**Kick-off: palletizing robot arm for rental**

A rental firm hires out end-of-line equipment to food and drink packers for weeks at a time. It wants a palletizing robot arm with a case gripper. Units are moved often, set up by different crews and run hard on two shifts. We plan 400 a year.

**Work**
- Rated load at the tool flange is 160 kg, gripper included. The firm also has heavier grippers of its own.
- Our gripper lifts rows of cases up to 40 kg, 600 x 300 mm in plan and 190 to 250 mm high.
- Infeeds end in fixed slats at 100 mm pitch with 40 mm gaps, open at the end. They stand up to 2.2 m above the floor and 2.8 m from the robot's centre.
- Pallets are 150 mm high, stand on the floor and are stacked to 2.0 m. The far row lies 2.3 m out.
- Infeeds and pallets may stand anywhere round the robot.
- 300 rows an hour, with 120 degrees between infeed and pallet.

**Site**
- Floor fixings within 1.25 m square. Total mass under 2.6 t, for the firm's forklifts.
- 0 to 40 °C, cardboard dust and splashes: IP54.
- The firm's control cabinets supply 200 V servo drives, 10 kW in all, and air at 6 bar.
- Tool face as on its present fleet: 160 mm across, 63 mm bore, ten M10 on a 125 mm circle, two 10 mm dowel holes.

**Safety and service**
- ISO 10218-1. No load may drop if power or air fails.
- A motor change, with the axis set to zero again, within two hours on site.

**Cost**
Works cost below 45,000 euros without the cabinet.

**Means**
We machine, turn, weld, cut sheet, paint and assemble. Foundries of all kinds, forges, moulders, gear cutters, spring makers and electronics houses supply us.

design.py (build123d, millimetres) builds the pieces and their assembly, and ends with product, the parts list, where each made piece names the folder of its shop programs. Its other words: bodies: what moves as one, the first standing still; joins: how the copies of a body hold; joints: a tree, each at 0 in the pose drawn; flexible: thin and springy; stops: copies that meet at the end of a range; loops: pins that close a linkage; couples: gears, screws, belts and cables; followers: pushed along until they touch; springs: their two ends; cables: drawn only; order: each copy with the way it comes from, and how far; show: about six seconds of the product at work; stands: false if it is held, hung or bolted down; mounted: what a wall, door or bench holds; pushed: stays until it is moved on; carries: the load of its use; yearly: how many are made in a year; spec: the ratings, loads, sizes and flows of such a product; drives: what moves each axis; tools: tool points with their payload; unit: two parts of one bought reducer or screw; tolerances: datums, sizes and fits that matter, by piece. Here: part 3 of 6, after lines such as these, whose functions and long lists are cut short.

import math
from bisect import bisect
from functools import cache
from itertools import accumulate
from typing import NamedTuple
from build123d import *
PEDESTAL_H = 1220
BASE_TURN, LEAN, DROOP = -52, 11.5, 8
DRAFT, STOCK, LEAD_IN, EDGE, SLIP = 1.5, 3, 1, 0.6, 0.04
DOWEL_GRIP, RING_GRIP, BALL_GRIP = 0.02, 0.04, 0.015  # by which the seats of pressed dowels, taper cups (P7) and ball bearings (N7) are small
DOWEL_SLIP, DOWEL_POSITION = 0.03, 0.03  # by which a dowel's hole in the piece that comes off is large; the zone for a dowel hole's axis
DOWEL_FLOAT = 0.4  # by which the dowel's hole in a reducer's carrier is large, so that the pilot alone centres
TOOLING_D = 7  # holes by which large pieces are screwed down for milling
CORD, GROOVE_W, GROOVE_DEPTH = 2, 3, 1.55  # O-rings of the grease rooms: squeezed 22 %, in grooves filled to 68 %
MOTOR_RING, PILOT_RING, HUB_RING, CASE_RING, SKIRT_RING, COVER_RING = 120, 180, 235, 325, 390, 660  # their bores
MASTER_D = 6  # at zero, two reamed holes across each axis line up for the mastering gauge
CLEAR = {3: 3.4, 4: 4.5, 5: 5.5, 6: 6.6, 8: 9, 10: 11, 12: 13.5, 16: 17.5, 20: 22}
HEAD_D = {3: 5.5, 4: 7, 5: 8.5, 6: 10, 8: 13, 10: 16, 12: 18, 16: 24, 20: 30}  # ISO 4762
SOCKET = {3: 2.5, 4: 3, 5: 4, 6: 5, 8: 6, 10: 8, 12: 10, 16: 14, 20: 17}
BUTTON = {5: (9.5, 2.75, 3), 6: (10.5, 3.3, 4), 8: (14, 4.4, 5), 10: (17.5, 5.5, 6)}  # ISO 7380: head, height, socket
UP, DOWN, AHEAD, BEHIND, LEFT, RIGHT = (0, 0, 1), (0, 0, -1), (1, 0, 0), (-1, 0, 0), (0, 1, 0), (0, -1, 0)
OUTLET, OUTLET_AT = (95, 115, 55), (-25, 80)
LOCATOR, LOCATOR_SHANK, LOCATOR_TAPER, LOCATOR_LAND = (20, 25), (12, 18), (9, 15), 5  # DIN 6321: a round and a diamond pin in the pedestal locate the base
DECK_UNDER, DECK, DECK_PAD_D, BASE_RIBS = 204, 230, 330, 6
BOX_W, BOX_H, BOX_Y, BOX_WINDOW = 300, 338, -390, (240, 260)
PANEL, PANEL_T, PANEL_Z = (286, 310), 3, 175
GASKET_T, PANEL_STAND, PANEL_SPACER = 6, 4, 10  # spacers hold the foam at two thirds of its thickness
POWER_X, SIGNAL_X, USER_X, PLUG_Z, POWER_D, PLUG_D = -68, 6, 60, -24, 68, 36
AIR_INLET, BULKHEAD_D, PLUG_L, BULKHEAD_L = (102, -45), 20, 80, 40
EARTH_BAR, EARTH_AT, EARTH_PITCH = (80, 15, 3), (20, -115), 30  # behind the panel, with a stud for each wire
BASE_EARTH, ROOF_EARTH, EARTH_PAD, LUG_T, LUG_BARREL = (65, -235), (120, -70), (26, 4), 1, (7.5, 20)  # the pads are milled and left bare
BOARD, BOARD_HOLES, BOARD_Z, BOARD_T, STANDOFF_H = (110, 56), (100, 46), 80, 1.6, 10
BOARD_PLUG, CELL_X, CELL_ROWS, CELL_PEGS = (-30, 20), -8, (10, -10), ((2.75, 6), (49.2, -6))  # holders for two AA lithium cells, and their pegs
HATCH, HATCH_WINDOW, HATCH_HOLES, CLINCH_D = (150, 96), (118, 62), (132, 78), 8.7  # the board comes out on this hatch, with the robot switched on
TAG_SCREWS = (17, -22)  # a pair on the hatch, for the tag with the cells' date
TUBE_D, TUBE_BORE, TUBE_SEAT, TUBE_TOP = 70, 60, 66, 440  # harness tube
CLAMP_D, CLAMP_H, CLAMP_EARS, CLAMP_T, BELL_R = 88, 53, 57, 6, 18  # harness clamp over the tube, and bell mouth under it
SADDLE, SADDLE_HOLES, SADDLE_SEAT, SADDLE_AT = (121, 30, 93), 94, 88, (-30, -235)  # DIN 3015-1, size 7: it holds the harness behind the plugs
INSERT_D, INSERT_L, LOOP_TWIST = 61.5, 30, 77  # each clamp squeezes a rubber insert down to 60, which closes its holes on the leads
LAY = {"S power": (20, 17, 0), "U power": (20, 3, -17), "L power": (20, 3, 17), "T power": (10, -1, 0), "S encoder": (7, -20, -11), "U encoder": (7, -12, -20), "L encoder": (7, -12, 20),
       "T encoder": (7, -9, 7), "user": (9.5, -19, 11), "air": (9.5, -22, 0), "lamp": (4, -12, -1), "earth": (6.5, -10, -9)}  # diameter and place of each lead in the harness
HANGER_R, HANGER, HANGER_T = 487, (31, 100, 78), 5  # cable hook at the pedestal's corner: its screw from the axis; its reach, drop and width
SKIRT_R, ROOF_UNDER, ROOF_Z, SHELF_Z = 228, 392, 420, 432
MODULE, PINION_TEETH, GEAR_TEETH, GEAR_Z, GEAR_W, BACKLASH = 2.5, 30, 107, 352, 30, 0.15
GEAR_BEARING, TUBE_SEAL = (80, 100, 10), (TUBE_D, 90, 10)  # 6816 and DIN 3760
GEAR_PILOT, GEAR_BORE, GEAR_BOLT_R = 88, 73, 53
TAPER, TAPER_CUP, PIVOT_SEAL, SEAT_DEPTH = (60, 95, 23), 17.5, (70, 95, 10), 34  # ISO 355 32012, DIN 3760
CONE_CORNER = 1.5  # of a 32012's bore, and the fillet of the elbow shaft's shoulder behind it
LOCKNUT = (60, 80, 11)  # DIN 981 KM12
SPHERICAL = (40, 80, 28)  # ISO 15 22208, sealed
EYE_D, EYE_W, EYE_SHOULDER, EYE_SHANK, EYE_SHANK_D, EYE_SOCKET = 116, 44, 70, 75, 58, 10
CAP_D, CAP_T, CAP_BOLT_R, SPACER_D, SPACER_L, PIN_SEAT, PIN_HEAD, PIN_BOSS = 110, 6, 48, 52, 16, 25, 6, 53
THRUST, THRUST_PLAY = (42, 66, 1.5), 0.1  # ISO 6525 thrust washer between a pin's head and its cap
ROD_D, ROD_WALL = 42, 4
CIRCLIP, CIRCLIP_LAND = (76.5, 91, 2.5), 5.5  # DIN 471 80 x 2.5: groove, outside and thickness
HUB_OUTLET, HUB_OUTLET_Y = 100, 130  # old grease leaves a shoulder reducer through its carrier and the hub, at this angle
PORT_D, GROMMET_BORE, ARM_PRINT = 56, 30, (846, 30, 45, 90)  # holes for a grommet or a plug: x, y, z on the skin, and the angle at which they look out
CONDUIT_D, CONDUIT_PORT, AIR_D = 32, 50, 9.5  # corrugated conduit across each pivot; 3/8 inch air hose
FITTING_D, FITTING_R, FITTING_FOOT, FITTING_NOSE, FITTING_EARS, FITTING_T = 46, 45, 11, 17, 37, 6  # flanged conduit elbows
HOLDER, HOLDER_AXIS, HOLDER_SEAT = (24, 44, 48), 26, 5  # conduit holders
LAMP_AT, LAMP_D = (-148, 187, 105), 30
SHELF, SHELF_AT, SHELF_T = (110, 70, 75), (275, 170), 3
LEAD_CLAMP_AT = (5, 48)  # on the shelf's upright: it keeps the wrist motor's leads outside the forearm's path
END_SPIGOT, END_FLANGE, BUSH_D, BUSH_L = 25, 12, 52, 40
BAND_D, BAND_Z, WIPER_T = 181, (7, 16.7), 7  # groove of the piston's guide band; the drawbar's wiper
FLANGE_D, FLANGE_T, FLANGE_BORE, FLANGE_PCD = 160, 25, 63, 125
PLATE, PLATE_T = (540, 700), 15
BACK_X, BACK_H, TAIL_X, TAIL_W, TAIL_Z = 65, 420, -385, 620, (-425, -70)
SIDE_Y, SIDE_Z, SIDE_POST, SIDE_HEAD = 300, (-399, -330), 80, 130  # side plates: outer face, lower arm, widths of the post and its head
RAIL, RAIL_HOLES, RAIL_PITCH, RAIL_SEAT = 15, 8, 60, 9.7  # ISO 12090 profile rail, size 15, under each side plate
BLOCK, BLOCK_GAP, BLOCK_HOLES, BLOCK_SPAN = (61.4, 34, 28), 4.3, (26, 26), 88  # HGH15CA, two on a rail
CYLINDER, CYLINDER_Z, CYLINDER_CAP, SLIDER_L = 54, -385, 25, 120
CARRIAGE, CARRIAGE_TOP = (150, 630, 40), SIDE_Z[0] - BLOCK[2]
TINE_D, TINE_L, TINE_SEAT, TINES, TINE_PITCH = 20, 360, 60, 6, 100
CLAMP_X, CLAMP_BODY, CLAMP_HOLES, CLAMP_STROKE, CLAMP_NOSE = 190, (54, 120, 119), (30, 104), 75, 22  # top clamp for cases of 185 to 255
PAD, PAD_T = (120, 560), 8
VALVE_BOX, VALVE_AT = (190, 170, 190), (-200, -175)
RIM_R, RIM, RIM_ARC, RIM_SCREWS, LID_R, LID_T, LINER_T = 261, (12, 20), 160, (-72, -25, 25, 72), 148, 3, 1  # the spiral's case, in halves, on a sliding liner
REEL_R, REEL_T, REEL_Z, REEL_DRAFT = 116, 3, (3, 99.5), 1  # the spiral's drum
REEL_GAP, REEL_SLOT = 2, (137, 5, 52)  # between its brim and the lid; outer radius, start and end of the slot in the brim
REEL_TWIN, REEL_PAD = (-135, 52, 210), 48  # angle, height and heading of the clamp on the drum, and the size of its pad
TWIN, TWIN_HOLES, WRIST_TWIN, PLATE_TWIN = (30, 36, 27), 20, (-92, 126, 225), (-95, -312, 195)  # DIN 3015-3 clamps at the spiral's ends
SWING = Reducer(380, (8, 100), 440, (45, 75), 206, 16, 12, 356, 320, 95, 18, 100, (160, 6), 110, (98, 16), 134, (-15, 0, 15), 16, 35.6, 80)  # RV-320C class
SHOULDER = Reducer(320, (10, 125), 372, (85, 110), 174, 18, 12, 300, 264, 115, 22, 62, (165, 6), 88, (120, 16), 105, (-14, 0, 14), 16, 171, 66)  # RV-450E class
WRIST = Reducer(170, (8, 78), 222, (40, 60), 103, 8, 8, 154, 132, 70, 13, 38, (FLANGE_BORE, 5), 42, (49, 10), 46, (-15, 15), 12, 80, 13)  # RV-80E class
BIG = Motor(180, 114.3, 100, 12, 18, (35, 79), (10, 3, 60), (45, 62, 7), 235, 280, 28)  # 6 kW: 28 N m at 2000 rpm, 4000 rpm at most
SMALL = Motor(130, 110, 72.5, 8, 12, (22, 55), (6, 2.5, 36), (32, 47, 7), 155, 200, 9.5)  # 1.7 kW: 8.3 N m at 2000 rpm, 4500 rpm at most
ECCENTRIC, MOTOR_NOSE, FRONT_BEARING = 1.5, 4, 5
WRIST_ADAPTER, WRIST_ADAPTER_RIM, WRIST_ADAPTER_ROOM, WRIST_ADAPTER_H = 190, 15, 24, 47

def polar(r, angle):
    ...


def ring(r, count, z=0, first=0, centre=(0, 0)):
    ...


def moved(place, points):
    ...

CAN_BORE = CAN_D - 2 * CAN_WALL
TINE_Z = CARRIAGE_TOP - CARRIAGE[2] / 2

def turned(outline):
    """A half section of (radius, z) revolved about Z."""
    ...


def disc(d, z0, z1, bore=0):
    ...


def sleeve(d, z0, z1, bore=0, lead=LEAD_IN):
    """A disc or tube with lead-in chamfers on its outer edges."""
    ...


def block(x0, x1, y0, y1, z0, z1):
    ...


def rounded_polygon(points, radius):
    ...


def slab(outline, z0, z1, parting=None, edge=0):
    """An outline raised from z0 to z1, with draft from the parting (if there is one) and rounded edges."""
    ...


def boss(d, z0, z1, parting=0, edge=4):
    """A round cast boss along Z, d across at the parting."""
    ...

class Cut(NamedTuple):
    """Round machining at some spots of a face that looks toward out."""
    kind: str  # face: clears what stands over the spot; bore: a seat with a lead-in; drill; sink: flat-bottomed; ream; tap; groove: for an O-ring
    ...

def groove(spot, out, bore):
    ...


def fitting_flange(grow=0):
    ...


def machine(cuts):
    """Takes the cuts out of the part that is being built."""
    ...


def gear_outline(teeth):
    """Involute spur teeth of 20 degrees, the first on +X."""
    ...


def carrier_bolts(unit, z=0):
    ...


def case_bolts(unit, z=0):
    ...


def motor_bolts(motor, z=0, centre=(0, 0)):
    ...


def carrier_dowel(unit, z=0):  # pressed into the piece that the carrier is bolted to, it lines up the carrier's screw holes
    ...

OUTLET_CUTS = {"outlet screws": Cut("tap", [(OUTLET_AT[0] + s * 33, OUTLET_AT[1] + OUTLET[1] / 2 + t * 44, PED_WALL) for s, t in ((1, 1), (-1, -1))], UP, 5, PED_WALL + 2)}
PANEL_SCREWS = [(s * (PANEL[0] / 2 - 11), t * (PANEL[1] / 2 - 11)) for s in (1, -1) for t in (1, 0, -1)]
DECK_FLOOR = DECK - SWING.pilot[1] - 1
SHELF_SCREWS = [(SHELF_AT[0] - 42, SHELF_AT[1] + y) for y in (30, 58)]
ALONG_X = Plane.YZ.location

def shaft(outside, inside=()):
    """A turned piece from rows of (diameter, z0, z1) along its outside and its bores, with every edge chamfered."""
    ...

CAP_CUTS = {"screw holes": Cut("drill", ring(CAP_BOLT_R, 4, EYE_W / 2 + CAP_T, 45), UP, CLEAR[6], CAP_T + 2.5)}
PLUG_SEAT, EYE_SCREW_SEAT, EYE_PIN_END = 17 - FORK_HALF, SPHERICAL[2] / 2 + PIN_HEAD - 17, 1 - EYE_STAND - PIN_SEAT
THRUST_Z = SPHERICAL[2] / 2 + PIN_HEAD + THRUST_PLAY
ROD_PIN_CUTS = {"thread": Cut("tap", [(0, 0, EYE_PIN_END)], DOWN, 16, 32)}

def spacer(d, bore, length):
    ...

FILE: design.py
def eye_pin_outside():
    """The head clamps the inner ring alone; its wide face runs on the cap's thrust washer, so that a rod or balancer rolls less than half a degree."""
    top = SPHERICAL[2] / 2
    return [(SPHERICAL[0] - SLIP / 2, EYE_PIN_END, top), (SPACER_D, top, top + 1.5), (THRUST[1], top + 1.5, top + PIN_HEAD)]


def make_eye_pin():
    top = SPHERICAL[2] / 2
    return shaft(eye_pin_outside(), [(CLEAR[16], EYE_PIN_END, top), (26, EYE_SCREW_SEAT, top + PIN_HEAD)])


def make_rod_pin():
    with BuildPart() as part:
        add(shaft(eye_pin_outside()))
        machine(ROD_PIN_CUTS)
    return part.part


def make_eye_spacer():
    return spacer(SPACER_D, SPHERICAL[0] + 0.2, SPACER_L)


def make_eye_cap():
    with BuildPart() as part:
        add(shaft([(SPHERICAL[1] - 0.2, SPHERICAL[2] / 2, EYE_W / 2), (CAP_D, EYE_W / 2, EYE_W / 2 + CAP_T)],
                  [(EYE_SHOULDER, SPHERICAL[2] / 2, THRUST_Z), (THRUST[1] + 0.3, THRUST_Z, THRUST_Z + THRUST[2])]))
        machine(CAP_CUTS)
    return part.part


# ================================================================ swing gears, wrist adapter, tool flange
GEAR_HUB = ROOF_UNDER - GEAR_Z
GEAR_CUTS = {"screw holes": Cut("drill", ring(GEAR_BOLT_R, 6, GEAR_W), UP, CLEAR[8], GEAR_W + 4), "grease holes": Cut("drill", ring(98, 6, GEAR_W, 30), UP, 24, GEAR_W + 9)}
PINION_HUB, PINION_L, SHAFT_COLLAR, WASHER_T = 54, SHELF_Z - GEAR_Z - 8, 8, 5


def make_harness_tube():
    seat = DECK_UNDER - DECK_FLOOR
    return shaft([(TUBE_SEAT + 0.06, seat, 0), (TUBE_D, 0, TUBE_TOP - DECK_FLOOR)], [(TUBE_BORE, seat, TUBE_TOP - DECK_FLOOR)])


def make_harness_insert():
    """A hole for each lead, which is threaded through before it gets its plug."""
    with BuildPart() as part:
        add(boss(INSERT_D, -INSERT_L / 2, INSERT_L / 2, edge=1))
        for d, x, y in LAY.values():
            with Locations((x, y)):
                Hole(d / 2)
    return part.part


def gear_blank():
    top = GEAR_HUB + GEAR_BEARING[2]
    return shaft([(MODULE * (GEAR_TEETH + 2), 0, GEAR_W), (GEAR_BEARING[0] + 7, GEAR_W, GEAR_HUB), (GEAR_BEARING[0] + 0.01, GEAR_HUB, top)], [(GEAR_BORE, 0, top), (GEAR_PILOT, 0, 5)])


def pinion_blank():
    return shaft([(MODULE * (PINION_TEETH + 2), 0, GEAR_W + 2), (PINION_HUB, GEAR_W + 2, PINION_L)], [(BIG.shaft[0], 0, PINION_L)])


def tooth_gaps(teeth):
    return slab(Circle(MODULE * (teeth + 4) / 2).face() - gear_outline(teeth), -1, GEAR_W + 3)


def make_centre_gear():
    gaps = tooth_gaps(GEAR_TEETH)
    with BuildPart() as part:
        add(gear_blank())
        add(gaps, mode=Mode.SUBTRACT)
        machine(GEAR_CUTS)
    return part.part


def keyway(motor, z0, z1):
    """DIN 6885."""
    return block(0, motor.shaft[0] / 2 + motor.key[1] + 0.3, -motor.key[0] / 2, motor.key[0] / 2, z0, z1)


def make_swing_pinion():
    gaps = tooth_gaps(PINION_TEETH)
    with BuildPart() as part:
        add(pinion_blank())
        add([gaps, keyway(BIG, 0, PINION_L)], mode=Mode.SUBTRACT)
    return part.part


def make_pinion_washer():
    return spacer(BIG.shaft[0] + 11, CLEAR[8], WASHER_T)


WRIST_ADAPTER_CUTS = {"screw holes": Cut("drill", case_bolts(WRIST, 0), DOWN, CLEAR[8], WRIST_ADAPTER_RIM + 3),
                      "motor screws": Cut("tap", motor_bolts(SMALL, WRIST_ADAPTER_H), UP, 8, 15),
                      "grease ports": Cut("tap", [polar(79, a) + Vector(0, 0, WRIST_ADAPTER_H) for a in (180, -23)], UP, 10, WRIST_ADAPTER_H - WRIST_ADAPTER_ROOM + 3),
                      "joint groove": groove((0, 0, 0), DOWN, PILOT_RING), "motor groove": groove((0, 0, WRIST_ADAPTER_H), UP, MOTOR_RING),
                      **{f"drum screw {k}": Cut("tap", [p + Vector(0, 0, WRIST_ADAPTER_RIM / 2)], tuple(p.normalized()), 5, 13) for k, p in enumerate(ring(WRIST.flange_d / 2, 4, first=45))}}
TOOL_SCREWS = [p for k, p in enumerate(ring(FLANGE_PCD / 2, 12)) if k % 6]
TOOL_DOWELS = ring(FLANGE_PCD / 2, 2)
FLANGE_CUTS = {"head seats": Cut("sink", carrier_bolts(WRIST, 0), DOWN, 20, 13), "screw holes": Cut("drill", carrier_bolts(WRIST, 13), DOWN, CLEAR[12], FLANGE_T - 8),
               "tool screws": Cut("tap", TOOL_SCREWS, DOWN, 10, 16), "tooling": Cut("drill", TOOL_SCREWS[1::3], DOWN, TOOLING_D, FLANGE_T + 3),
               "tool dowels": Cut("ream", TOOL_DOWELS, DOWN, 10 + DOWEL_SLIP, 10), "mastering hole": Cut("ream", [(FLANGE_D / 2 + 5, 0, 17)], AHEAD, MASTER_D, 10),
               "carrier dowel": Cut("ream", carrier_dowel(WRIST, FLANGE_T), UP, 8 - DOWEL_GRIP, 13)}


def make_wrist_adapter():
    with BuildPart() as part:
        add(shaft([(WRIST.flange_d, 0, WRIST_ADAPTER_RIM), (WRIST_ADAPTER - 0.12, WRIST_ADAPTER_RIM, WRIST_ADAPTER_H)],
                  [(WRIST.case_d, 0, WRIST_ADAPTER_ROOM), (SMALL.spigot, 0, WRIST_ADAPTER_H)]))
        machine(WRIST_ADAPTER_CUTS)
    return part.part


def make_tool_flange():
    with BuildPart() as part:
        add(shaft([(FLANGE_D, 0, 8), (FLANGE_D + 10, 8, FLANGE_T)], [(FLANGE_BORE, 0, FLANGE_T)]))
        machine(FLANGE_CUTS)
    return part.part


# ================================================================ sheet pieces and the board
def plate(outline, thickness, holes=(), windows=()):
    """A cut plate: an outline (width, height, corner radius), holes (x, y, diameter) and windows (x, y, width, height, corner radius)."""
    with BuildPart() as part:
        with BuildSketch():
            RectangleRounded(*outline)
            for x, y, d in holes:
                with Locations((x, y)):
                    Circle(d / 2, mode=Mode.SUBTRACT)
            for x, y, *size in windows:
                with Locations((x, y)):
                    RectangleRounded(*size, mode=Mode.SUBTRACT)
        extrude(amount=thickness)
    return part.part


BOARD_SPOTS = [(s * BOARD_HOLES[0] / 2, t * BOARD_HOLES[1] / 2) for s in (1, -1) for t in (1, -1)]
HATCH_SCREWS = [(s * HATCH_HOLES[0] / 2, t * HATCH_HOLES[1] / 2) for s in (1, -1) for t in (1, -1)]
EARTH_SPOTS = [(EARTH_AT[0] + k * EARTH_PITCH, EARTH_AT[1]) for k in (-1, 0, 1)]
EARTH_BAR_CUTS = {"stud holes": Cut("drill", [(x - EARTH_AT[0], 0, EARTH_BAR[2]) for x, _ in EARTH_SPOTS], UP, CLEAR[6], EARTH_BAR[2] + 3)}
HATCH_CUTS = {"standoffs": Cut("ream", [(x, y, PANEL_T) for x, y in BOARD_SPOTS], UP, 4.2, PANEL_T + 2),
              "tag screws": Cut("tap", [(s * TAG_SCREWS[0], TAG_SCREWS[1], PANEL_T) for s in (1, -1)], UP, 5, PANEL_T + 2)}
PANEL_CUTS = {"nuts": Cut("ream", [(x, BOARD_Z + y, PANEL_T) for x, y in HATCH_SCREWS], UP, CLINCH_D, PANEL_T + 3),
              "earth studs": Cut("ream", [(x, y, PANEL_T) for x, y in EARTH_SPOTS], UP, 6, PANEL_T + 2)}
SHELF_PLUG, SHELF_AIR = (-22, 42), (30, 42)  # along the shelf, and out from the wall
SHELF_HOLES = [*((x - SHELF_AT[0], y - SHELF_AT[1]) for x, y in SHELF_SCREWS), LEAD_CLAMP_AT]


def make_connector_panel():
    with BuildPart() as part:
        add(plate((*PANEL, 8), PANEL_T, [*((x, y, CLEAR[6]) for x, y in PANEL_SCREWS), (POWER_X, PLUG_Z, POWER_D + 0.5),
                                         *((x, PLUG_Z, PLUG_D + 0.5) for x in (SIGNAL_X, USER_X)), (*AIR_INLET, BULKHEAD_D + 0.5)], [(0, BOARD_Z, *HATCH_WINDOW, 4)]))
        machine(PANEL_CUTS)
    return part.part


def make_earth_bar():
    with BuildPart() as part:
        Box(*EARTH_BAR, align=(Align.CENTER, Align.CENTER, Align.MIN))
        machine(EARTH_BAR_CUTS)
    return part.part


def make_panel_gasket():
    return plate((*PANEL, 8), GASKET_T, [(x, y, PANEL_SPACER - 0.4) for x, y in PANEL_SCREWS], [(0, 0, *BOX_WINDOW, 14)])


def make_battery_hatch():
    with BuildPart() as part:
        add(plate((*HATCH, 8), PANEL_T, [(x, y, CLEAR[6]) for x, y in HATCH_SCREWS]))
        machine(HATCH_CUTS)
    return part.part


def make_hatch_gasket():
    return plate((*HATCH, 8), GASKET_T, [(x, y, PANEL_SPACER - 0.4) for x, y in HATCH_SCREWS], [(0, 0, *HATCH_WINDOW, 4)])


def make_battery_board():
    return plate((*BOARD, 3), BOARD_T, [*((x, y, 3.2) for x, y in BOARD_SPOTS), *((CELL_X + x, row + y, 2.6) for row in CELL_ROWS for x, y in CELL_PEGS)])


def make_wrist_shelf():
    """An angle: its upright leg lies on z = 0, its shelf stands out along Z with the underside on y = 0."""
    (width, height, out), t = SHELF, SHELF_T
    with BuildPart() as part:
        with BuildSketch(Plane.YZ.offset(-width / 2)) as angle:
            Polygon((0, 0), (height, 0), (height, t), (t, t), (t, out), (0, out), align=None)
            fillet([v for v in angle.vertices() if abs(v.X) + abs(v.Y) < 0.01], 2 * t)
            fillet([v for v in angle.vertices() if abs(v.X - t) + abs(v.Y - t) < 0.01], t)
        extrude(amount=width)
        add([Pos(p) * disc(CLEAR[6], -1, t + 1) for p in SHELF_HOLES], mode=Mode.SUBTRACT)
        add([Plane((x, 0, z), z_dir=LEFT).location * disc(d + 0.5, -1, t + 1) for (x, z), d in ((SHELF_PLUG, PLUG_D), (SHELF_AIR, BULKHEAD_D))], mode=Mode.SUBTRACT)
    return part.part


# ================================================================ gripper: X across the row of cases, Y along it, z = 0 at the tool flange
def corners(long, wide, centre=(0, 0), z=0):
    return [(centre[0] + s * long / 2, centre[1] + t * wide / 2, z) for s in (1, -1) for t in (1, -1)]


def reel_radius(z):
    return REEL_R - (z - BRIM_Z) * math.tan(math.radians(REEL_DRAFT))


def both_sides(*values):
    return [(s * (SIDE_Y - PLATE_T / 2), v) for s in (1, -1) for v in values]


PLATE_PORT = (-228, -305)
BACK_MID, TAIL_MID = -PLATE_T - BACK_H / 2, sum(TAIL_Z) / 2
BACK_SCREWS = [(BACK_X + PLATE_T / 2, s * y) for y in (140, 235, 330) for s in (1, -1)]
HEAD_X, POST_Z, ARM_Z = (BACK_X - SIDE_HEAD + 15, BACK_X - 40), (-60, -230, -365), (SIDE_Z[0] + 27, SIDE_Z[1] - 15)  # screws in a side plate's edges
TOP_SCREWS = BACK_SCREWS + [(x, y) for y, x in both_sides(*HEAD_X)]
CYLINDER_SCREWS = [(s * 18, CYLINDER_Z + s * 18) for s in (1, -1)]
RAIL_X = [(TAIL_X + BACK_X) / 2 + (k - (RAIL_HOLES - 1) / 2) * RAIL_PITCH for k in range(RAIL_HOLES)]
BLOCK_SPOTS = [(x, y) for y, x in both_sides(BLOCK_SPAN / 2, -BLOCK_SPAN / 2)]
RIM_SPOTS = [polar(RIM_R, a) for a in RIM_SCREWS]
FRONT_SCREWS = CYLINDER_SCREWS + both_sides(*POST_Z)
VALVE_SCREWS = [p[:2] for p in corners(130, 150, VALVE_AT)]
TAIL_SCREWS = CYLINDER_SCREWS + VALVE_SCREWS + both_sides(*ARM_Z)
TINE_Y = [(k - (TINES - 1) / 2) * TINE_PITCH for k in range(TINES)]
CARRIAGE_X, CARRIAGE_UNDER = TAIL_X + CYLINDER_CAP + SLIDER_L / 2, CARRIAGE_TOP - CARRIAGE[2]
PLATE_CUTS = {"dowels": Cut("ream", [p + Vector(0, 0, PLATE_T) for p in TOOL_DOWELS], UP, 10 - DOWEL_GRIP, PLATE_T + 3),
              "screws": Cut("drill", [p + Vector(0, 0, PLATE_T) for p in TOOL_SCREWS], UP, CLEAR[10], PLATE_T + 5),
              "frame heads": Cut("sink", [(x, y, PLATE_T) for x, y in TOP_SCREWS], UP, 11, 4),
              "frame screws": Cut("drill", [(x, y, PLATE_T) for x, y in TOP_SCREWS], UP, CLEAR[6], PLATE_T + 4),
              "rim screws": Cut("tap", [p * s + Vector(0, 0, PLATE_T) for s in (1, -1) for p in RIM_SPOTS], UP, 5, PLATE_T + 2),
              "twin clamp": Cut("tap", [(*PLATE_TWIN[:2], PLATE_T)], UP, 6, PLATE_T + 2),
              "clamp heads": Cut("sink", corners(*CLAMP_HOLES, (CLAMP_X, 0), PLATE_T), UP, 15, 5),
              "clamp screws": Cut("drill", corners(*CLAMP_HOLES, (CLAMP_X, 0), PLATE_T), UP, CLEAR[8], PLATE_T + 4)}
BACK_CUTS = {"edge screws": Cut("tap", [(y, BACK_H / 2, PLATE_T / 2) for _, y in BACK_SCREWS], LEFT, 6, 18),
             "small heads": Cut("sink", [(y, z - BACK_MID, PLATE_T) for y, z in FRONT_SCREWS], UP, 11, 7),
             "small screws": Cut("drill", [(y, z - BACK_MID, PLATE_T) for y, z in FRONT_SCREWS], UP, CLEAR[6], PLATE_T + 3)}
TAIL_CUTS = {"screws": Cut("drill", [(y, z - TAIL_MID, PLATE_T) for y, z in TAIL_SCREWS], UP, CLEAR[6], PLATE_T + 5)}
SIDE_CUTS = {"head": Cut("tap", [(x, -PLATE_T, PLATE_T / 2) for x in HEAD_X], LEFT, 6, 18), "post": Cut("tap", [(BACK_X, z, PLATE_T / 2) for z in POST_Z], AHEAD, 6, 18),
             "arm": Cut("tap", [(TAIL_X, z, PLATE_T / 2) for z in ARM_Z], BEHIND, 6, 18), "rail": Cut("tap", [(x, SIDE_Z[0], PLATE_T / 2) for x in RAIL_X], RIGHT, 4, 12)}
RIM_CUTS = {"screws": Cut("drill", moved(Pos(0, 0, RIM[1]), RIM_SPOTS), UP, CLEAR[5], RIM[1] + 3)}
CASE_R, BRIM_Z, REEL_SCREW_Z = RIM_R + RIM[0] / 2 + 2, LINER_T + RIM[1], FLANGE_T + WRIST.flange_z[1] + WRIST_ADAPTER_RIM / 2
REEL_FLAT = Rot(0, 0, REEL_TWIN[0]) * Pos(REEL_R, 0, REEL_TWIN[1]) * Rot(0, -REEL_DRAFT, 0) * ALONG_X
REEL_SCREWS = {f"screw {k}": Cut("drill", [p + Vector(0, 0, REEL_SCREW_Z)], tuple(p.normalized()), CLEAR[5], REEL_T + 3) for k, p in enumerate(ring(reel_radius(REEL_SCREW_Z), 4, first=45))}
REEL_CUTS = {**REEL_SCREWS, "clamp screw": Cut("drill", [REEL_FLAT.position], tuple(Plane(REEL_FLAT).z_dir), CLEAR[6], REEL_T + 3),
             "mastering window": Cut("drill", [(REEL_R, 0, FLANGE_CUTS["mastering hole"].spots[0][2])], AHEAD, MASTER_D + 1, REEL_T + 3)}
SLIDER_SCREWS = [(s * 22, 0, CARRIAGE_UNDER) for s in (1, -1)]
BLOCK_SCREWS = [p for spot in BLOCK_SPOTS for p in corners(*BLOCK_HOLES, spot, CARRIAGE_UNDER)]
CARRIAGE_CUTS = {"tines": Cut("ream", [(CARRIAGE[0] / 2, y, TINE_Z) for y in TINE_Y], AHEAD, TINE_D, TINE_SEAT),
                 "set screws": Cut("tap", [((CARRIAGE[0] - TINE_SEAT) / 2, y, CARRIAGE_UNDER) for y in TINE_Y], DOWN, 8, 13),
                 "slider heads": Cut("sink", SLIDER_SCREWS, DOWN, 15, 15), "slider screws": Cut("drill", SLIDER_SCREWS, DOWN, CLEAR[8], CARRIAGE[2] + 4),
                 "block heads": Cut("sink", BLOCK_SCREWS, DOWN, 8, 14.5), "block screws": Cut("drill", BLOCK_SCREWS, DOWN, CLEAR[4], CARRIAGE[2] + 4)}
PAD_CUTS = {"screws": Cut("drill", corners(*CLAMP_HOLES, z=PLATE_T), UP, CLEAR[8], PLATE_T + 4)}


def make_gripper_plate():
    with BuildPart() as part:
        add(plate((*PLATE, 20), PLATE_T, [(0, 0, FLANGE_BORE), (*PLATE_PORT, PORT_D)]))
        machine(PLATE_CUTS)
    return part.part


def make_back_plate():
    with BuildPart() as part:
        add(plate((PLATE[1], BACK_H, 8), PLATE_T, windows=[(x, 45, 140, 190, 25) for x in (-195, 0, 195)]))
        machine(BACK_CUTS)
    return part.part


def make_tail_plate():
    with BuildPart() as part:
        add(plate((TAIL_W, TAIL_Z[1] - TAIL_Z[0], 20), PLATE_T, windows=[(95, 50, 330, 160, 25)]))
        machine(TAIL_CUTS)
    return part.part


def side_outline(stock=0):
    low, high, post, head = SIDE_Z[0] - stock, SIDE_Z[1], BACK_X - SIDE_POST, BACK_X - SIDE_HEAD
    with BuildSketch() as outline:
        Polygon((TAIL_X, low), (BACK_X, low), (BACK_X, -PLATE_T), (head, -PLATE_T), (head, -50), (post, -120), (post, high), (TAIL_X, high), align=None)
        fillet([v for v in outline.vertices() if abs(v.X - post) < 0.01], 30)
    return outline.sketch.face()


def make_side_plate():
    """It braces the back plate against the top plate, and carries the tail plate and a rail."""
    with BuildPart() as part:
        extrude(side_outline(), PLATE_T, dir=UP)
        machine(SIDE_CUTS)
    return part.part


def make_spiral_rim():
    with BuildPart() as part:
        with BuildSketch(Plane.XZ.rotated((0, 0, -RIM_ARC / 2))):
            with Locations((RIM_R, RIM[1] / 2)):
                Rectangle(*RIM)
        revolve(axis=Axis.Z, revolution_arc=RIM_ARC)
        machine(RIM_CUTS)
    return part.part


def make_spiral_lid():
    with BuildPart() as part:
        with BuildSketch():
            Circle(CASE_R)
            Circle(LID_R, mode=Mode.SUBTRACT)
            split(bisect_by=Plane.YZ.offset(0.5))
            with Locations(*RIM_SPOTS):
                Circle(CLEAR[5] / 2, mode=Mode.SUBTRACT)
        extrude(amount=LID_T)
    return part.part


def make_spiral_liner():
    """Its larger holes leave the screws under it free."""
    heads = [p for p in map(Vector, TOP_SCREWS + corners(*CLAMP_HOLES, (CLAMP_X, 0))) if p.length < RIM_R]
    with BuildPart() as part:
        with BuildSketch():
            Circle(CASE_R)
            Circle(FLANGE_D / 2 + 10, mode=Mode.SUBTRACT)
            with Locations(*(p * s for s in (1, -1) for p in RIM_SPOTS)):
                Circle(CLEAR[5] / 2, mode=Mode.SUBTRACT)
            with Locations(*heads):
                Circle(7.5, mode=Mode.SUBTRACT)
        extrude(amount=LINER_T)
    return part.part


def reel_pad(inset, deep):
    """The flat for the ribbon's clamp, which runs down to the drum's foot; with an inset, the hollow behind it."""
    half, foot = REEL_PAD / 2 - inset, -REEL_TWIN[1] - 5
    return REEL_FLAT * slab(rounded_polygon([(half + 2, foot), (half, half), (-half, half), (-half - 2, foot)], 2), -deep, -inset)


def reel_room():
    low, top = REEL_Z
    with BuildPart() as room:
        add([turned([(0, low), (reel_radius(low) - REEL_T, low), (reel_radius(top) - REEL_T, top), (0, top)]), reel_pad(REEL_T, 3 * REEL_T)])
    return room.part


def make_spiral_drum(drilled=True):
    """It stands still with the wrist and shields the tool flange. The ribbon is clamped to it, goes down through its brim and winds on it; the brim carries the lid on inward."""
    (low, top), (slot_r, start, end) = REEL_Z, REEL_SLOT
    with BuildPart() as wall:
        add([turned([(0, BRIM_Z), (REEL_R, BRIM_Z), (reel_radius(top), top), (0, top)]), reel_pad(0, 2 * REEL_T) & disc(2 * LID_R, BRIM_Z, top)])
        mirror(about=Plane.XY.offset(BRIM_Z))  # the skirt, drafted the other way
        split(bisect_by=Plane.XY.offset(low))
    with BuildPart() as part:
        add([wall.part, disc(2 * (LID_R - REEL_GAP), BRIM_Z, BRIM_Z + LID_T)])
        fillet([e for face in part.faces().filter_by(Plane.XY) for root in face.inner_wires() for e in root.edges()], REEL_T / 2)
        with BuildSketch(Plane.XZ.rotated((0, 0, REEL_TWIN[0] - end))):
            with Locations((slot_r, BRIM_Z - REEL_T)):
                Rectangle(slot_r - REEL_R + 1, LID_T + 2 * REEL_T, align=(Align.MAX, Align.MIN))
        revolve(axis=Axis.Z, revolution_arc=end - start, mode=Mode.SUBTRACT)
        add(wall.part)
        add(reel_room(), mode=Mode.SUBTRACT)
        machine(REEL_CUTS if drilled else {})
    return part.part


def make_fork_carriage():
    with BuildPart() as part:
        with Locations((0, 0, CARRIAGE_TOP)):
            Box(*CARRIAGE, align=(Align.CENTER, Align.CENTER, Align.MAX))
        machine(CARRIAGE_CUTS)
    return part.part


def make_tine():
    r = (TINE_D - SLIP) / 2
    return turned([(0, 0), (r - 1, 0), (r, 3), (r, TINE_L - 24), (4, TINE_L), (0, TINE_L)])


def make_clamp_plate():
    with BuildPart() as part:
        add(plate((*PAD, 20), PLATE_T))
        machine(PAD_CUTS)
    return part.part


def make_clamp_pad():
    return plate((*PAD, 20), PAD_T, [(x, y, 18) for x, y, _ in corners(*CLAMP_HOLES)])


# ================================================================ bought: reducers
def reducer_levels(unit):
    """Where the first main bearing, the discs and the second main bearing begin, and the bearings' radial depth."""
    first = unit.case_z[0] + 2 + unit.bearing_w / 2
    return first, first + unit.bearing_w, unit.height - 3 - unit.bearing_w, (unit.ring_d - unit.carrier_d) / 2


def make_reducer_case(unit):
    _, low, high, gap = reducer_levels(unit)
    with BuildPart() as part:
        add([sleeve(unit.case_d - 0.12, *unit.case_z, unit.ring_d), sleeve(unit.flange_d, *unit.flange_z, unit.ring_d), disc(unit.ring_d, low, high, unit.ring_d - 0.6 * gap)])
        add([Pos(p) * disc(CLEAR[unit.case_m], *unit.flange_z) for p in case_bolts(unit)], mode=Mode.SUBTRACT)
    return part.part


def make_reducer_carrier(unit):
    first, low, high, _ = reducer_levels(unit)
    wide, m = reducer_seal(unit)[0], unit.bolt_m
    with BuildPart() as part:
        add([sleeve(unit.pilot[0] - 0.12, -unit.pilot[1], 1), disc(wide, 0, first - 0.05), disc(unit.carrier_d - 0.1, 0, low), disc(unit.carrier_d - 0.1, high, unit.height),
             disc(wide, unit.height - 2.95, unit.height), *(Pos(p) * disc(1.7 * m, low, high) for p in carrier_bolts(unit))])
        add(disc(unit.bore, -10 if unit is SWING else 10, unit.height), mode=Mode.SUBTRACT)
        add([Pos(p) * disc(0.3 * unit.planet[0], first, unit.height) for p in ring(unit.crank_r, 3)], mode=Mode.SUBTRACT)
        add([Pos(p) * (disc(CLEAR[m], 0, unit.height) if unit is SHOULDER else disc(m, 0, 2 * m)) for p in carrier_bolts(unit)], mode=Mode.SUBTRACT)
        add([Pos(p) * disc((8 if unit is WRIST else 12) + DOWEL_FLOAT, 0, 14) for p in carrier_dowel(unit)], mode=Mode.SUBTRACT)
        if unit is not SWING:  # the way out for old grease
            add(Pos(polar(unit.bolt_r, HUB_OUTLET)) * disc(8, 0, low) if unit is SHOULDER else disc(10, -unit.pilot[1], 10), mode=Mode.SUBTRACT)
    return part.part


def make_reducer_bearing(unit):
    return disc(unit.ring_d, 0, unit.bearing_w, unit.carrier_d)


def reducer_seal(unit):
    """Bore, outside and width of the lip seal on the output."""
    return unit.ring_d - 2 * round(0.65 * reducer_levels(unit)[3]), unit.ring_d, unit.bearing_w // 2


def seal_place(unit):
    """The seal's open side looks into the grease."""
    return Pos(0, 0, unit.case_z[0] + reducer_seal(unit)[2]) * Rot(180, 0, 0)


def make_reducer_disc(unit):
    _, low, high, gap = reducer_levels(unit)
    t = (high - low) / 2 - 1
    with BuildPart() as part:
        add(disc(unit.ring_d - 0.6 * gap - 4, 0, t, unit.bore + 4))
        add([*(Pos(p) * disc(1.7 * unit.bolt_m + 4, 0, t) for p in carrier_bolts(unit)), *(Pos(p) * disc(0.42 * unit.planet[0], 0, t) for p in ring(unit.crank_r, 3))], mode=Mode.SUBTRACT)
    return part.part


def disc_places(unit):
    _, low, high, _ = reducer_levels(unit)
    return [Pos(ECCENTRIC, 0, low + 0.5), Pos(-ECCENTRIC, 0, (low + high) / 2 + 0.5)]


def bearing_places(unit):
    first, _, high, _ = reducer_levels(unit)
    return [Pos(0, 0, first), Pos(0, 0, high)]


def make_reducer_crank(unit):
    """A crankshaft with its two eccentrics and its planet wheel."""
    first, low, high, _ = reducer_levels(unit)
    with BuildPart() as part:
        add([disc(0.3 * unit.planet[0], first, unit.height + 2), disc(unit.planet[0], unit.height + 2, unit.height + 2 + unit.planet[1])])
        add([place * disc(0.42 * unit.planet[0], 0, (high - low) / 2 - 1) for place in disc_places(unit)])
    return part.part


def sun_d(unit):
    return 2 * unit.crank_r - unit.planet[0] - 2


def make_swing_input():
    """The hollow sun wheel that carries the centre gear."""
    top = GEAR_Z - DECK
    with BuildPart() as part:
        add([disc(SWING.bore - 0.1, 72, top, GEAR_BORE), disc(sun_d(SWING), SWING.height + 0.1, top, GEAR_BORE), sleeve(GEAR_PILOT - SLIP, top - 2, top + 4, GEAR_BORE)])
        add([Pos(p) * disc(8, top - 19, top) for p in ring(GEAR_BOLT_R, 6)], mode=Mode.SUBTRACT)
    return part.part

def make_input_gear(unit, motor):
    """The sun wheel, on the motor's shaft; z = 0 at the motor's flange."""
    end = -motor.shaft[1]
    with BuildPart() as part:
        add(sleeve(sun_d(unit), end - 8, -SHAFT_COLLAR, CLEAR[8]))
        add([disc(motor.shaft[0], end, 0), keyway(motor, end, 0)], mode=Mode.SUBTRACT)
    return part.part


# ================================================================ bought: motors
def motor_sizes(motor):
    """Inner diameter of the frame, bearing bore, outside and width, and where the rear bearing begins."""
    return 0.88 * motor.side, motor.seal[0], 0.46 * motor.side, 0.1 * motor.side, 0.72 * motor.body_l


def power_plug(motor):
    return Vector(motor.side / 2 + 52, 0, 0.8 * motor.body_l)


def encoder_plug(motor):
    return Vector(0.33 * motor.side + 42, 0, (motor.body_l + motor.length) / 2)


def make_motor_frame(motor):
    room, bore, outside, width, rear = motor_sizes(motor)
    with BuildPart() as part:
        with BuildSketch() as flange:
            Rectangle(motor.side, motor.side)
            chamfer(flange.vertices(), 0.07 * motor.side)
            with Locations(*motor_bolts(motor)):
                Circle(CLEAR[motor.bolt_m] / 2, mode=Mode.SUBTRACT)
        extrude(amount=motor.flange_t)
        for z0, z1, slim in ((motor.flange_t, motor.flange_t + 20, 2), (motor.flange_t + 20, rear, 7), (rear, motor.body_l, 2)):
            with BuildSketch(Plane.XY.offset(z0)):
                RegularPolygon((motor.side - slim) / 2, 8, major_radius=False, rotation=22.5)
                with Locations(*motor_bolts(motor)):
                    Circle(HEAD_D[motor.bolt_m] / 2 + 1.5, mode=Mode.SUBTRACT)
            extrude(amount=z1 - z0)
        add(sleeve(motor.spigot - SLIP, -MOTOR_NOSE, 1))
        plug = power_plug(motor)
        add([block(0, plug.X - 40, -26, 26, plug.Z - 24, plug.Z + 24), Pos(plug) * ALONG_X * sleeve(36, -42, 0, lead=3)])
        add([disc(motor.seal[1], -MOTOR_NOSE, motor.seal[2] - MOTOR_NOSE), disc(bore + 8, -MOTOR_NOSE, FRONT_BEARING), disc(bore + 0.2, 0, motor.body_l), disc(outside, FRONT_BEARING, rear + width),
             disc(room, FRONT_BEARING + width, rear), disc(room, rear + width + 3, motor.body_l - 6)], mode=Mode.SUBTRACT)
    return part.part


def make_motor_stator(motor):
    room, _, _, width, rear = motor_sizes(motor)
    with BuildPart() as part:
        add([disc(room, 2.2 * width, rear - 1.1 * width, 0.54 * motor.side), sleeve(0.9 * room, 1.4 * width, rear - 0.3 * width, 0.58 * motor.side, 4)])
    return part.part


def make_motor_rotor(motor):
    _, bore, _, width, rear = motor_sizes(motor)
    (d, length), (key_w, key_h, key_l) = motor.shaft, motor.key
    with BuildPart() as part:
        add([sleeve(d, -length, 0), disc(bore - 0.04, -SHAFT_COLLAR, motor.body_l - 8), disc(bore + 8, FRONT_BEARING + width + 0.05, rear - 0.05),
             disc(0.54 * motor.side - 2, 2.2 * width, rear - 1.1 * width), disc(12, rear, motor.length - 16)])
        add(block(0, d / 2 + key_h, -key_w / 2, key_w / 2, 4 - length, 4 + key_l - length))
        add(disc(8, -length, 22 - length), mode=Mode.SUBTRACT)
    return part.part


def make_motor_bearing(motor):
    _, bore, outside, width, _ = motor_sizes(motor)
    return disc(outside, 0, width, bore)


def motor_bearing_places(motor):
    return [Pos(0, 0, FRONT_BEARING), Pos(0, 0, motor_sizes(motor)[4])]


def make_motor_seal(motor):
    """Its lip presses on the shaft's collar, and its open side looks into the reducer's grease."""
    bore, outside, width = motor.seal
    return make_lip_seal(bore - SLIP, outside, width)


def make_motor_brake(motor):
    room, bore, _, width, rear = motor_sizes(motor)
    return disc(0.92 * room, rear + width + 3, motor.body_l - 10, bore + 1)


def make_motor_encoder(motor):
    return disc(0.42 * motor.side, motor.body_l, motor.length - 12, 12.2)


def make_motor_cap(motor):
    with BuildPart() as part:
        with BuildSketch(Plane.XY.offset(motor.body_l)):
            RectangleRounded(0.66 * motor.side, 0.66 * motor.side, 0.16 * motor.side)
        extrude(amount=motor.length - motor.body_l)
        fillet(part.edges().group_by(Axis.Z)[-1], 6)
        add(Pos(encoder_plug(motor)) * ALONG_X * sleeve(24, -44, 0, lead=2))
        add(disc(0.56 * motor.side, motor.body_l, motor.length - 4), mode=Mode.SUBTRACT)
    return part.part


# ================================================================ bought: bearings, seals, fittings, screws
def make_taper_cup():
    return turned([(39.5, 0), (TAPER[1] / 2 - 1, 0), (TAPER[1] / 2, 1), (TAPER[1] / 2, TAPER_CUP), (44.5, TAPER_CUP)])


def make_taper_cone():
    """The inner ring with its rollers and cage."""
    r = TAPER[0] / 2
    return turned([(r, 1), (39.74, 1), (44.45, TAPER_CUP), (42, TAPER[2] - 2), (37, TAPER[2] - 2), (37, TAPER[2]), (r + CONE_CORNER, TAPER[2]), (r, TAPER[2] - CONE_CORNER)])


def make_lip_seal(bore, outside, width):
    r, big = bore / 2, outside / 2
    return turned([(r, 2), (r + 3, 2), (r + 3, width - 2.5), (big - 2.5, width - 2.5), (big - 2.5, 0), (big, 0), (big, width), (r, width)])


def raceway(size):
    bore, outside, width = size
    middle, rib = (bore + outside) / 4, (outside - bore) / 16
    return [(middle + rib, width), (middle + rib, 0.75 * width), (middle + 2 * rib, 0.6 * width), (middle + 2 * rib, 0.4 * width), (middle + rib, 0.25 * width), (middle + rib, 0)]


def make_inner_ring(size):
    """The inner ring with its rolling elements."""
    bore, _, width = size
    track = [(r - 0.05, z + math.copysign(0.03, width / 2 - z)) for r, z in raceway(size)[1:-1]]
    land = (3 * size[0] + size[1]) / 8 + 1
    return turned([(bore / 2 + 0.6, 0), (bore / 2, 0.6), (bore / 2, width - 0.6), (bore / 2 + 0.6, width), (land, width), (land, 0.8 * width), *track, (land, 0.2 * width), (land, 0)])


def make_outer_ring(size):
    _, outside, width = size
    return turned([*raceway(size), (outside / 2 - 0.6, 0), (outside / 2, 0.6), (outside / 2, width - 0.6), (outside / 2 - 0.6, width)])


def make_circlip():
    with BuildPart() as part:
        add(disc(CIRCLIP[1], 0, CIRCLIP[2], CIRCLIP[0]))
        add([block(0, CIRCLIP[1], -3, 3, 0, CIRCLIP[2]), *(Pos(polar(CIRCLIP[1] / 2 - 3, s * 10)) * disc(3, 0, CIRCLIP[2]) for s in (1, -1))], mode=Mode.SUBTRACT)
    return part.part


def make_locknut():
    with BuildPart() as part:
        add(sleeve(LOCKNUT[1], 0, LOCKNUT[2], LOCKNUT[0], 2))
        add(Pos(0, 0, LOCKNUT[2] / 2) * Rot(0, 0, 45) * ALONG_X * hexagon(3, LOCKNUT[1] / 2 - 4, LOCKNUT[1]), mode=Mode.SUBTRACT)  # the locking screw's socket
        with PolarLocations(LOCKNUT[1] / 2, 4):
            Box(6, 7, 3 * LOCKNUT[2], mode=Mode.SUBTRACT)
    return part.part


def hexagon(flats, z0, z1):
    with BuildPart() as part:
        with BuildSketch(Plane.XY.offset(z0)):
            RegularPolygon(flats / 2, 6, major_radius=False)
        extrude(amount=z1 - z0)
    return part.part


def shank(m, length):
    tip = min(0.6, 0.12 * m)
    return turned([(0, -length), (m / 2 - tip, -length), (m / 2, tip - length), (m / 2, 0), (0, 0)])


def make_socket_screw(m, length):
    r = HEAD_D[m] / 2
    with BuildPart() as part:
        add([shank(m, length), turned([(0, 0), (r, 0), (r, 0.9 * m), (r - 0.1 * m, m), (0, m)])])
        add(hexagon(SOCKET[m], 0.45 * m, m), mode=Mode.SUBTRACT)
    return part.part


def make_button_screw(m, length):
    d, high, socket = BUTTON[m]
    with BuildPart() as part:
        add([shank(m, length), turned([(0, 0), (d / 2, 0), (d / 2, 0.15 * high), (0.45 * d, 0.4 * high), (0.62 * socket + 0.3, high), (0, high)])])
        add(hexagon(socket, 0.4 * high, high), mode=Mode.SUBTRACT)
    return part.part


def make_base_bolt():
    with BuildPart() as part:
        add([shank(20, 60), hexagon(30, 0, 12.5)])
    return part.part


def make_nut(flats, m, height):
    with BuildPart() as part:
        add(hexagon(flats, 0, height))
        add(disc(m, 0, height), mode=Mode.SUBTRACT)
    return part.part


def make_dowel(d, length):
    return sleeve(d, 0, length, lead=0.1 * d)


def make_locating_pin(diamond=False):
    """DIN 6321, head g6. The diamond pin bears on two lands across X, and so leaves the holes' distance free."""
    r, high, foot, deep, flank = (LOCATOR[0] - SLIP / 2) / 2, LOCATOR[1], LOCATOR_SHANK[0] / 2, LOCATOR_SHANK[1], math.tan(math.radians(30))
    with BuildPart() as part:
        add(turned([(0, -deep), (foot - LEAD_IN, -deep), (foot, LEAD_IN - deep), (foot, 0), (r, 0), (r, high - LOCATOR_TAPER[0]),
                    (r - LOCATOR_TAPER[0] * math.tan(math.radians(LOCATOR_TAPER[1])), high), (0, high)]))
        if diamond:
            half = LOCATOR_LAND / 2 + flank * math.sqrt(r ** 2 - LOCATOR_LAND ** 2 / 4)
            with BuildSketch():
                Polygon((half, 0), (0, half / flank), (-half, 0), (0, -half / flank), align=None)
            extrude(amount=high, both=True, mode=Mode.INTERSECT)
    return part.part


def make_buffer(d, height):
    """A polyurethane buffer on an M10 stud."""
    with BuildPart() as part:
        add([shank(10, 18), turned([(0, 0), (d / 2, 0), (d / 2, 0.5 * height), (0.3 * d, height), (0, height)])])
    return part.part


def make_nipple():
    with BuildPart() as part:
        add([shank(10, 8), hexagon(12, 0, 5), turned([(0, 5), (3.3, 5), (2.2, 9), (3.3, 11), (2, 14), (0, 14)])])
    return part.part


def make_grease_plug():
    with BuildPart() as part:
        add([shank(10, 8), disc(13, 0, 4)])
        add(hexagon(5, -1, 4), mode=Mode.SUBTRACT)
    return part.part


def make_set_screw(m, length):
    with BuildPart() as part:
        add(shank(m, length))
        add(hexagon(m / 2, -m / 2, 0), mode=Mode.SUBTRACT)
    return part.part


def make_lock_nut(flats, m, height, collar):
    with BuildPart() as part:
        add([make_nut(flats, m, height), turned([(m / 2, height), (0.47 * flats, height), (0.4 * flats, height + collar), (m / 2, height + collar)])])
    return part.part


def make_o_ring(bore):
    with BuildPart() as part:
        Torus((bore + CORD) / 2, CORD / 2)
    return part.part


def make_grommet(bore):
    """It is split, so that it goes round a finished harness; a barb holds it behind the wall. Without a bore it is a blanking plug."""
    r, inside = PORT_D / 2 + 0.5, [(bore / 2 + 3, 4), (bore / 2, 1), (bore / 2, -19), (bore / 2 + 3, -22)] if bore else [(0, 4), (0, 0), (20, 0), (20, -22)]
    return turned([*inside, (r - 2, -22), (r + 2, -17), (r, -17), (r, 0), (r + 6, 0), (r + 6, 2), (r + 2, 4)])


def fitting_line(angle):
    """The middle of a conduit elbow that turns by that angle, from under its flange to its mouth."""
    arc = [Vector(FITTING_R, 0, FITTING_FOOT) + Vector(-FITTING_R, 0, 0).rotate(Axis.Y, angle * k / 2) for k in range(3)]
    return [Vector(0, 0, -12), *arc, arc[2] + Vector(0, 0, FITTING_NOSE).rotate(Axis.Y, angle)]


def make_conduit_elbow(angle):
    _, foot, middle, end, mouth = fitting_line(angle)
    with BuildPart() as part:
        add(slab(fitting_flange(), 0, FITTING_T))
        with BuildLine() as path:
            Line((0, 0, 0), foot)
            ThreePointArc(foot, middle, end)
            Line(end, mouth)
        for d, mode in ((FITTING_D, Mode.ADD), (CONDUIT_D + 1, Mode.SUBTRACT)):
            with BuildSketch():
                Circle(d / 2)
            sweep(path=path.line, mode=mode)
        add([Pos(p) * disc(CLEAR[6], 0, FITTING_T) for p in ring(FITTING_EARS, 2, first=90)], mode=Mode.SUBTRACT)
    return part.part


def make_conduit_holder():
    """Its lid snaps shut over the conduit, which runs along X."""
    long, wide, high = HOLDER
    with BuildPart() as part:
        Box(long, wide, high, align=(Align.CENTER, Align.CENTER, Align.MIN))
        fillet(part.edges().filter_by(Axis.X).group_by(Axis.Z)[-1], 14)
        add([Pos(0, 0, HOLDER_AXIS) * ALONG_X * disc(CONDUIT_D, -long, long), disc(CLEAR[6], 0, HOLDER_SEAT), disc(12, HOLDER_SEAT, high)], mode=Mode.SUBTRACT)
    return part.part


def make_twin_clamp(*bores):
    with BuildPart() as part:
        Box(*TWIN, align=(Align.CENTER, Align.CENTER, Align.MIN))
        add([disc(CLEAR[6], 0, TWIN[2]), *(Pos(0, s * TWIN_HOLES / 2, TWIN[2] / 2) * ALONG_X * disc(d, -TWIN[0], TWIN[0]) for s, d in zip((-1, 1), bores))], mode=Mode.SUBTRACT)
    return part.part


def make_saddle_clamp():
    with BuildPart() as part:
        Box(*SADDLE, align=(Align.CENTER, Align.CENTER, Align.MIN))
        add(Plane((0, 0, SADDLE[2] / 2), z_dir=LEFT).location * disc(TUBE_BORE, -SADDLE[1], SADDLE[1]), mode=Mode.SUBTRACT)
        with Locations(*ring(SADDLE_HOLES / 2, 2)):
            add([disc(CLEAR[6], 0, SADDLE_SEAT), disc(11, SADDLE_SEAT, SADDLE[2])], mode=Mode.SUBTRACT)
    return part.part


def make_lamp():
    with BuildPart() as part:
        with BuildSketch(Plane.XZ) as lens:
            Rectangle(LAMP_D / 2, 20, align=(Align.MIN, Align.MIN))
            fillet(lens.vertices().sort_by(Axis.X)[2:].sort_by(Axis.Y)[-1], 10)
        revolve(axis=Axis.Z)
        add(shank(16, 14))
    return part.part


def make_grease_fitting():
    with BuildPart() as part:
        add([shank(10, 8), hexagon(14, 0, 8), sleeve(13, 8, 18)])
        add(disc(8, -8, 18), mode=Mode.SUBTRACT)
    return part.part


def make_grease_outlet():
    """The tube is pushed in from behind; the cap comes off while the reducer is filled."""
    with BuildPart() as part:
        add([shank(16, 24), hexagon(19, 0, 6), sleeve(17, 6, 14)])
        add(disc(8, -24, 8), mode=Mode.SUBTRACT)
    return part.part


def make_clinch_nut():
    return turned([(3, -0.9), (CLINCH_D / 2, -0.9), (CLINCH_D / 2, 0), (5.5, 0), (5.5, 4), (3, 4)])


def make_piston_band():
    """A length of strip, wrapped into the piston's groove."""
    with BuildPart() as part:
        add(disc(CAN_BORE - 0.1, BAND_Z[0] + 0.1, BAND_Z[1] - 0.1, BAND_D))
        add(block(0, CAN_BORE, -2, 2, *BAND_Z), mode=Mode.SUBTRACT)
    return part.part


def make_wiper():
    r, big = (ROD_D - 0.1) / 2, BUSH_D / 2
    return turned([(r + 1, 0), (big, 0), (big, WIPER_T), (r + 2.5, WIPER_T), (r + 1, WIPER_T + 2), (r, WIPER_T + 2)])


def make_breather():
    with BuildPart() as part:
        add([shank(12, 8), hexagon(17, 0, 7)])
        add([disc(7, -8, 7), disc(13, 5, 7)], mode=Mode.SUBTRACT)
    return part.part


def make_gland():
    with BuildPart() as part:
        add([shank(12, 8), hexagon(15, 0, 3.5), turned([(0, 3.5), (6, 3.5), (6, 5.5), (8.3, 5.5), (8.3, 17), (6, 22), (0, 22)])])
        add(disc(5, -8, 22), mode=Mode.SUBTRACT)
    return part.part


def make_clinch_stud(m, length):
    tip = 0.1 * m
    return turned([(0, 0), (m / 2, 0), (m / 2, length - tip), (m / 2 - tip, length), (0, length)])


def make_ring_lug():
    barrel, end = LUG_BARREL
    with BuildPart() as part:
        add([disc(12, 0, LUG_T), block(0, 10, -3, 3, 0, LUG_T), Pos(0, 0, barrel / 2) * ALONG_X * disc(barrel, 9, end)])
        add(disc(6.4, 0, LUG_T), mode=Mode.SUBTRACT)
    return part.part


def make_standoff():
    return turned([(0, 0), (2.17, 0), (2.17, 1), (2.1, 1), (2.1, STANDOFF_H), (1.5, STANDOFF_H), (1.5, 4), (0, 4)])


def make_round_plug(d):
    """A keyed receptacle for a jam nut, with its plug and the plug's cable clamp."""
    r = d / 2
    return turned([(0, -18), (r, -18), (r, 0), (r + 6, 0), (r + 6, 4), (r + 1, 4), (r + 1, 14), (r + 5, 14), (r + 5, 40), (r + 1, 42), (r + 1, 62), (0.7 * r, 70), (0.7 * r, PLUG_L), (0, PLUG_L)])


def make_bulkhead(nose):
    with BuildPart() as part:
        add([disc(BULKHEAD_D, -18, 0), hexagon(26, 0, 8), sleeve(nose, 8, BULKHEAD_L, lead=2)])
        add(disc(AIR_D, -18, BULKHEAD_L), mode=Mode.SUBTRACT)
    return part.part


def make_outlet_box():
    width, height, deep = OUTLET
    with BuildPart() as part:
        add(slab(rounded_polygon([(s * width / 2, t * height / 2) for s, t in ((1, 1), (-1, 1), (-1, -1), (1, -1))], 8), 0, deep, 0, 4))
        add([Pos(-8, 0) * sleeve(44, deep - 2, deep + 8, 26, 2), Plane((25, height / 2 - 4, 22), z_dir=LEFT).location * sleeve(30, 0, 22, lead=2)])
        for x, y, _ in OUTLET_CUTS["outlet screws"].spots:
            with Locations((x - OUTLET_AT[0], y - OUTLET_AT[1] - height / 2)):
                add([disc(CLEAR[5], 0, deep), disc(11, 6, deep + 1)], mode=Mode.SUBTRACT)
    return part.part


def clamp_ears():
    with BuildPart() as part:
        with BuildSketch():
            SlotCenterToCenter(2 * CLAMP_EARS, 22)
            with Locations(*ring(CLAMP_EARS, 2)):
                Circle(CLEAR[6] / 2, mode=Mode.SUBTRACT)
            Circle(TUBE_D / 2 + 5, mode=Mode.SUBTRACT)
        extrude(amount=CLAMP_T)
    return part.part


def make_harness_clamp():
    with BuildPart() as part:
        add([clamp_ears(), sleeve(CLAMP_D, 0, CLAMP_H, lead=2)])
        add([disc(TUBE_D + 4, 0, TUBE_TOP - ROOF_Z + 3), disc(TUBE_BORE, 0, CLAMP_H)], mode=Mode.SUBTRACT)
    return part.part


def make_bell_mouth():
    with BuildPart() as part:
        with BuildSketch(Plane.XZ) as half:
            with Locations((TUBE_BORE / 2, 0)):
                Rectangle(BELL_R + 2, BELL_R + CLAMP_T, align=(Align.MIN, Align.MIN))
            fillet(half.vertices().sort_by(Axis.X)[:2].sort_by(Axis.Y)[-1], BELL_R)
        revolve(axis=Axis.Z)
        add(clamp_ears())
    return part.part


def make_cable_hook():
    (out, drop, wide), t = HANGER, HANGER_T
    with BuildPart() as part:
        with BuildLine(Plane.XZ) as path:
            FilletPolyline((-10, t / 2), (out, t / 2), (out, -drop), (out + wide, -drop), (out + wide, -drop / 2), radius=2 * t)
        with BuildSketch(Plane.YZ.offset(-10)):
            with Locations((0, t / 2)):
                Rectangle(30, t)
        sweep(path=path.line)
        add(disc(CLEAR[8], 0, t), mode=Mode.SUBTRACT)
    return part.part


def make_cylinder_barrel():
    half = CYLINDER / 2
    with BuildPart() as part:
        add(block(TAIL_X, BACK_X, -half + 2, half - 2, CYLINDER_Z - half, CYLINDER_Z + half - 2))
        add([block(x, x + CYLINDER_CAP, -half, half, CYLINDER_Z - half - 10, CYLINDER_Z + half) for x in (TAIL_X, BACK_X - CYLINDER_CAP)])
        add([Pos(0, 0, CYLINDER_Z) * ALONG_X * disc(32, TAIL_X + CYLINDER_CAP, BACK_X - CYLINDER_CAP),
             block(TAIL_X + CYLINDER_CAP, BACK_X - CYLINDER_CAP, -3.1, 3.1, CYLINDER_Z - half, CYLINDER_Z)], mode=Mode.SUBTRACT)
        add([Pos(x, y, z) * ALONG_X * disc(6, 0, 16) for x in (TAIL_X, BACK_X - 16) for y, z in CYLINDER_SCREWS], mode=Mode.SUBTRACT)
    return part.part


def make_cylinder_slider():
    top = CYLINDER_Z - CYLINDER / 2 - 0.1
    with BuildPart() as part:
        add([block(-SLIDER_L / 2, SLIDER_L / 2, -22, 22, CARRIAGE_TOP, top), block(-40, 40, -3, 3, top, CYLINDER_Z), Pos(0, 0, CYLINDER_Z) * ALONG_X * disc(31.9, -SLIDER_L / 2, SLIDER_L / 2)])
        add([Pos(x, y) * disc(8, CARRIAGE_TOP, CARRIAGE_TOP + 12) for x, y, _ in SLIDER_SCREWS], mode=Mode.SUBTRACT)
    return part.part


def rail_section(grow, x0, x1):
    """A profile rail along X that hangs under z = 0, with a race in each flank."""
    half = RAIL / 2 + grow
    with BuildPart() as part:
        add(block(x0, x1, -half, half, -RAIL - grow, 0))
        add([block(x0, x1, s * (half - 2), s * RAIL, -6 - grow, -10 + grow) for s in (1, -1)], mode=Mode.SUBTRACT)
    return part.part


def make_rail():
    with BuildPart() as part:
        add(rail_section(0, TAIL_X, BACK_X))
        with Locations(*((x, 0) for x in RAIL_X)):
            add([disc(CLEAR[4], -RAIL_SEAT, 0), disc(7.5, -RAIL, -RAIL_SEAT)], mode=Mode.SUBTRACT)
    return part.part


def make_guide_block():
    long, wide, high = BLOCK
    with BuildPart() as part:
        add(block(-long / 2, long / 2, -wide / 2, wide / 2, -high, -BLOCK_GAP))
        add([rail_section(SLIP, -long, long), *(Pos(p) * disc(4, -high, 5.5 - high) for p in corners(*BLOCK_HOLES))], mode=Mode.SUBTRACT)
    return part.part


def make_clamp_body():
    """A guided cylinder that hangs by its rear face."""
    deep, wide, long = CLAMP_BODY
    with BuildPart() as part:
        Box(deep, wide, long, align=(Align.CENTER, Align.CENTER, Align.MAX))
        add([disc(40, -CLAMP_STROKE - 32, -12), disc(16.1, -long, -12), *(Pos(0, y) * disc(20.1, -long, 0) for y in (-38, 38)), *(Pos(p) * disc(8, -20, 0) for p in corners(*CLAMP_HOLES))], mode=Mode.SUBTRACT)
    return part.part


def make_clamp_ram():
    """Its piston, rod, guide rods and tool plate."""
    deep, wide, long = CLAMP_BODY
    face = -long - CLAMP_NOSE
    with BuildPart() as part:
        add([block(5 - deep / 2, deep / 2 - 5, 1 - wide / 2, wide / 2 - 1, face, face + 12), disc(16, face, -13), disc(39.9, -32, -12), *(Pos(0, y) * disc(20, face, -4) for y in (-38, 38))])
        add([Pos(p) * disc(8, face, face + 12) for p in corners(*CLAMP_HOLES)], mode=Mode.SUBTRACT)
    return part.part


def make_valve_box():
    """Valves, regulator, pressure switch and terminals in one case."""
    long, wide, high = VALVE_BOX
    y, z = VALVE_AT
    with BuildPart() as part:
        with Locations((TAIL_X + long / 2, y, z)):
            Box(long, wide, high)
        fillet(part.edges().filter_by(Axis.Y), 6)
        add([block(TAIL_X + 10, TAIL_X + long - 10, y - wide / 2 - 5, y, z - high / 2 + 10, z + high / 2 - 10)])
        add([Pos(TAIL_X + long, y + s * 35, z - 50) * ALONG_X * sleeve(24, -2, 18, lead=2) for s in (1, -1)])
        add([Pos(TAIL_X, v, w) * ALONG_X * disc(6, 0, 14) for v, w in VALVE_SCREWS], mode=Mode.SUBTRACT)
    return part.part


# ================================================================ where everything stands
FLIP = Rot(180, 0, 0)
PEDESTAL = Rot(0, 0, BASE_TURN)
BASE = Pos(0, 0, PEDESTAL_H) * PEDESTAL
TURRET = Pos(0, 0, PEDESTAL_H)
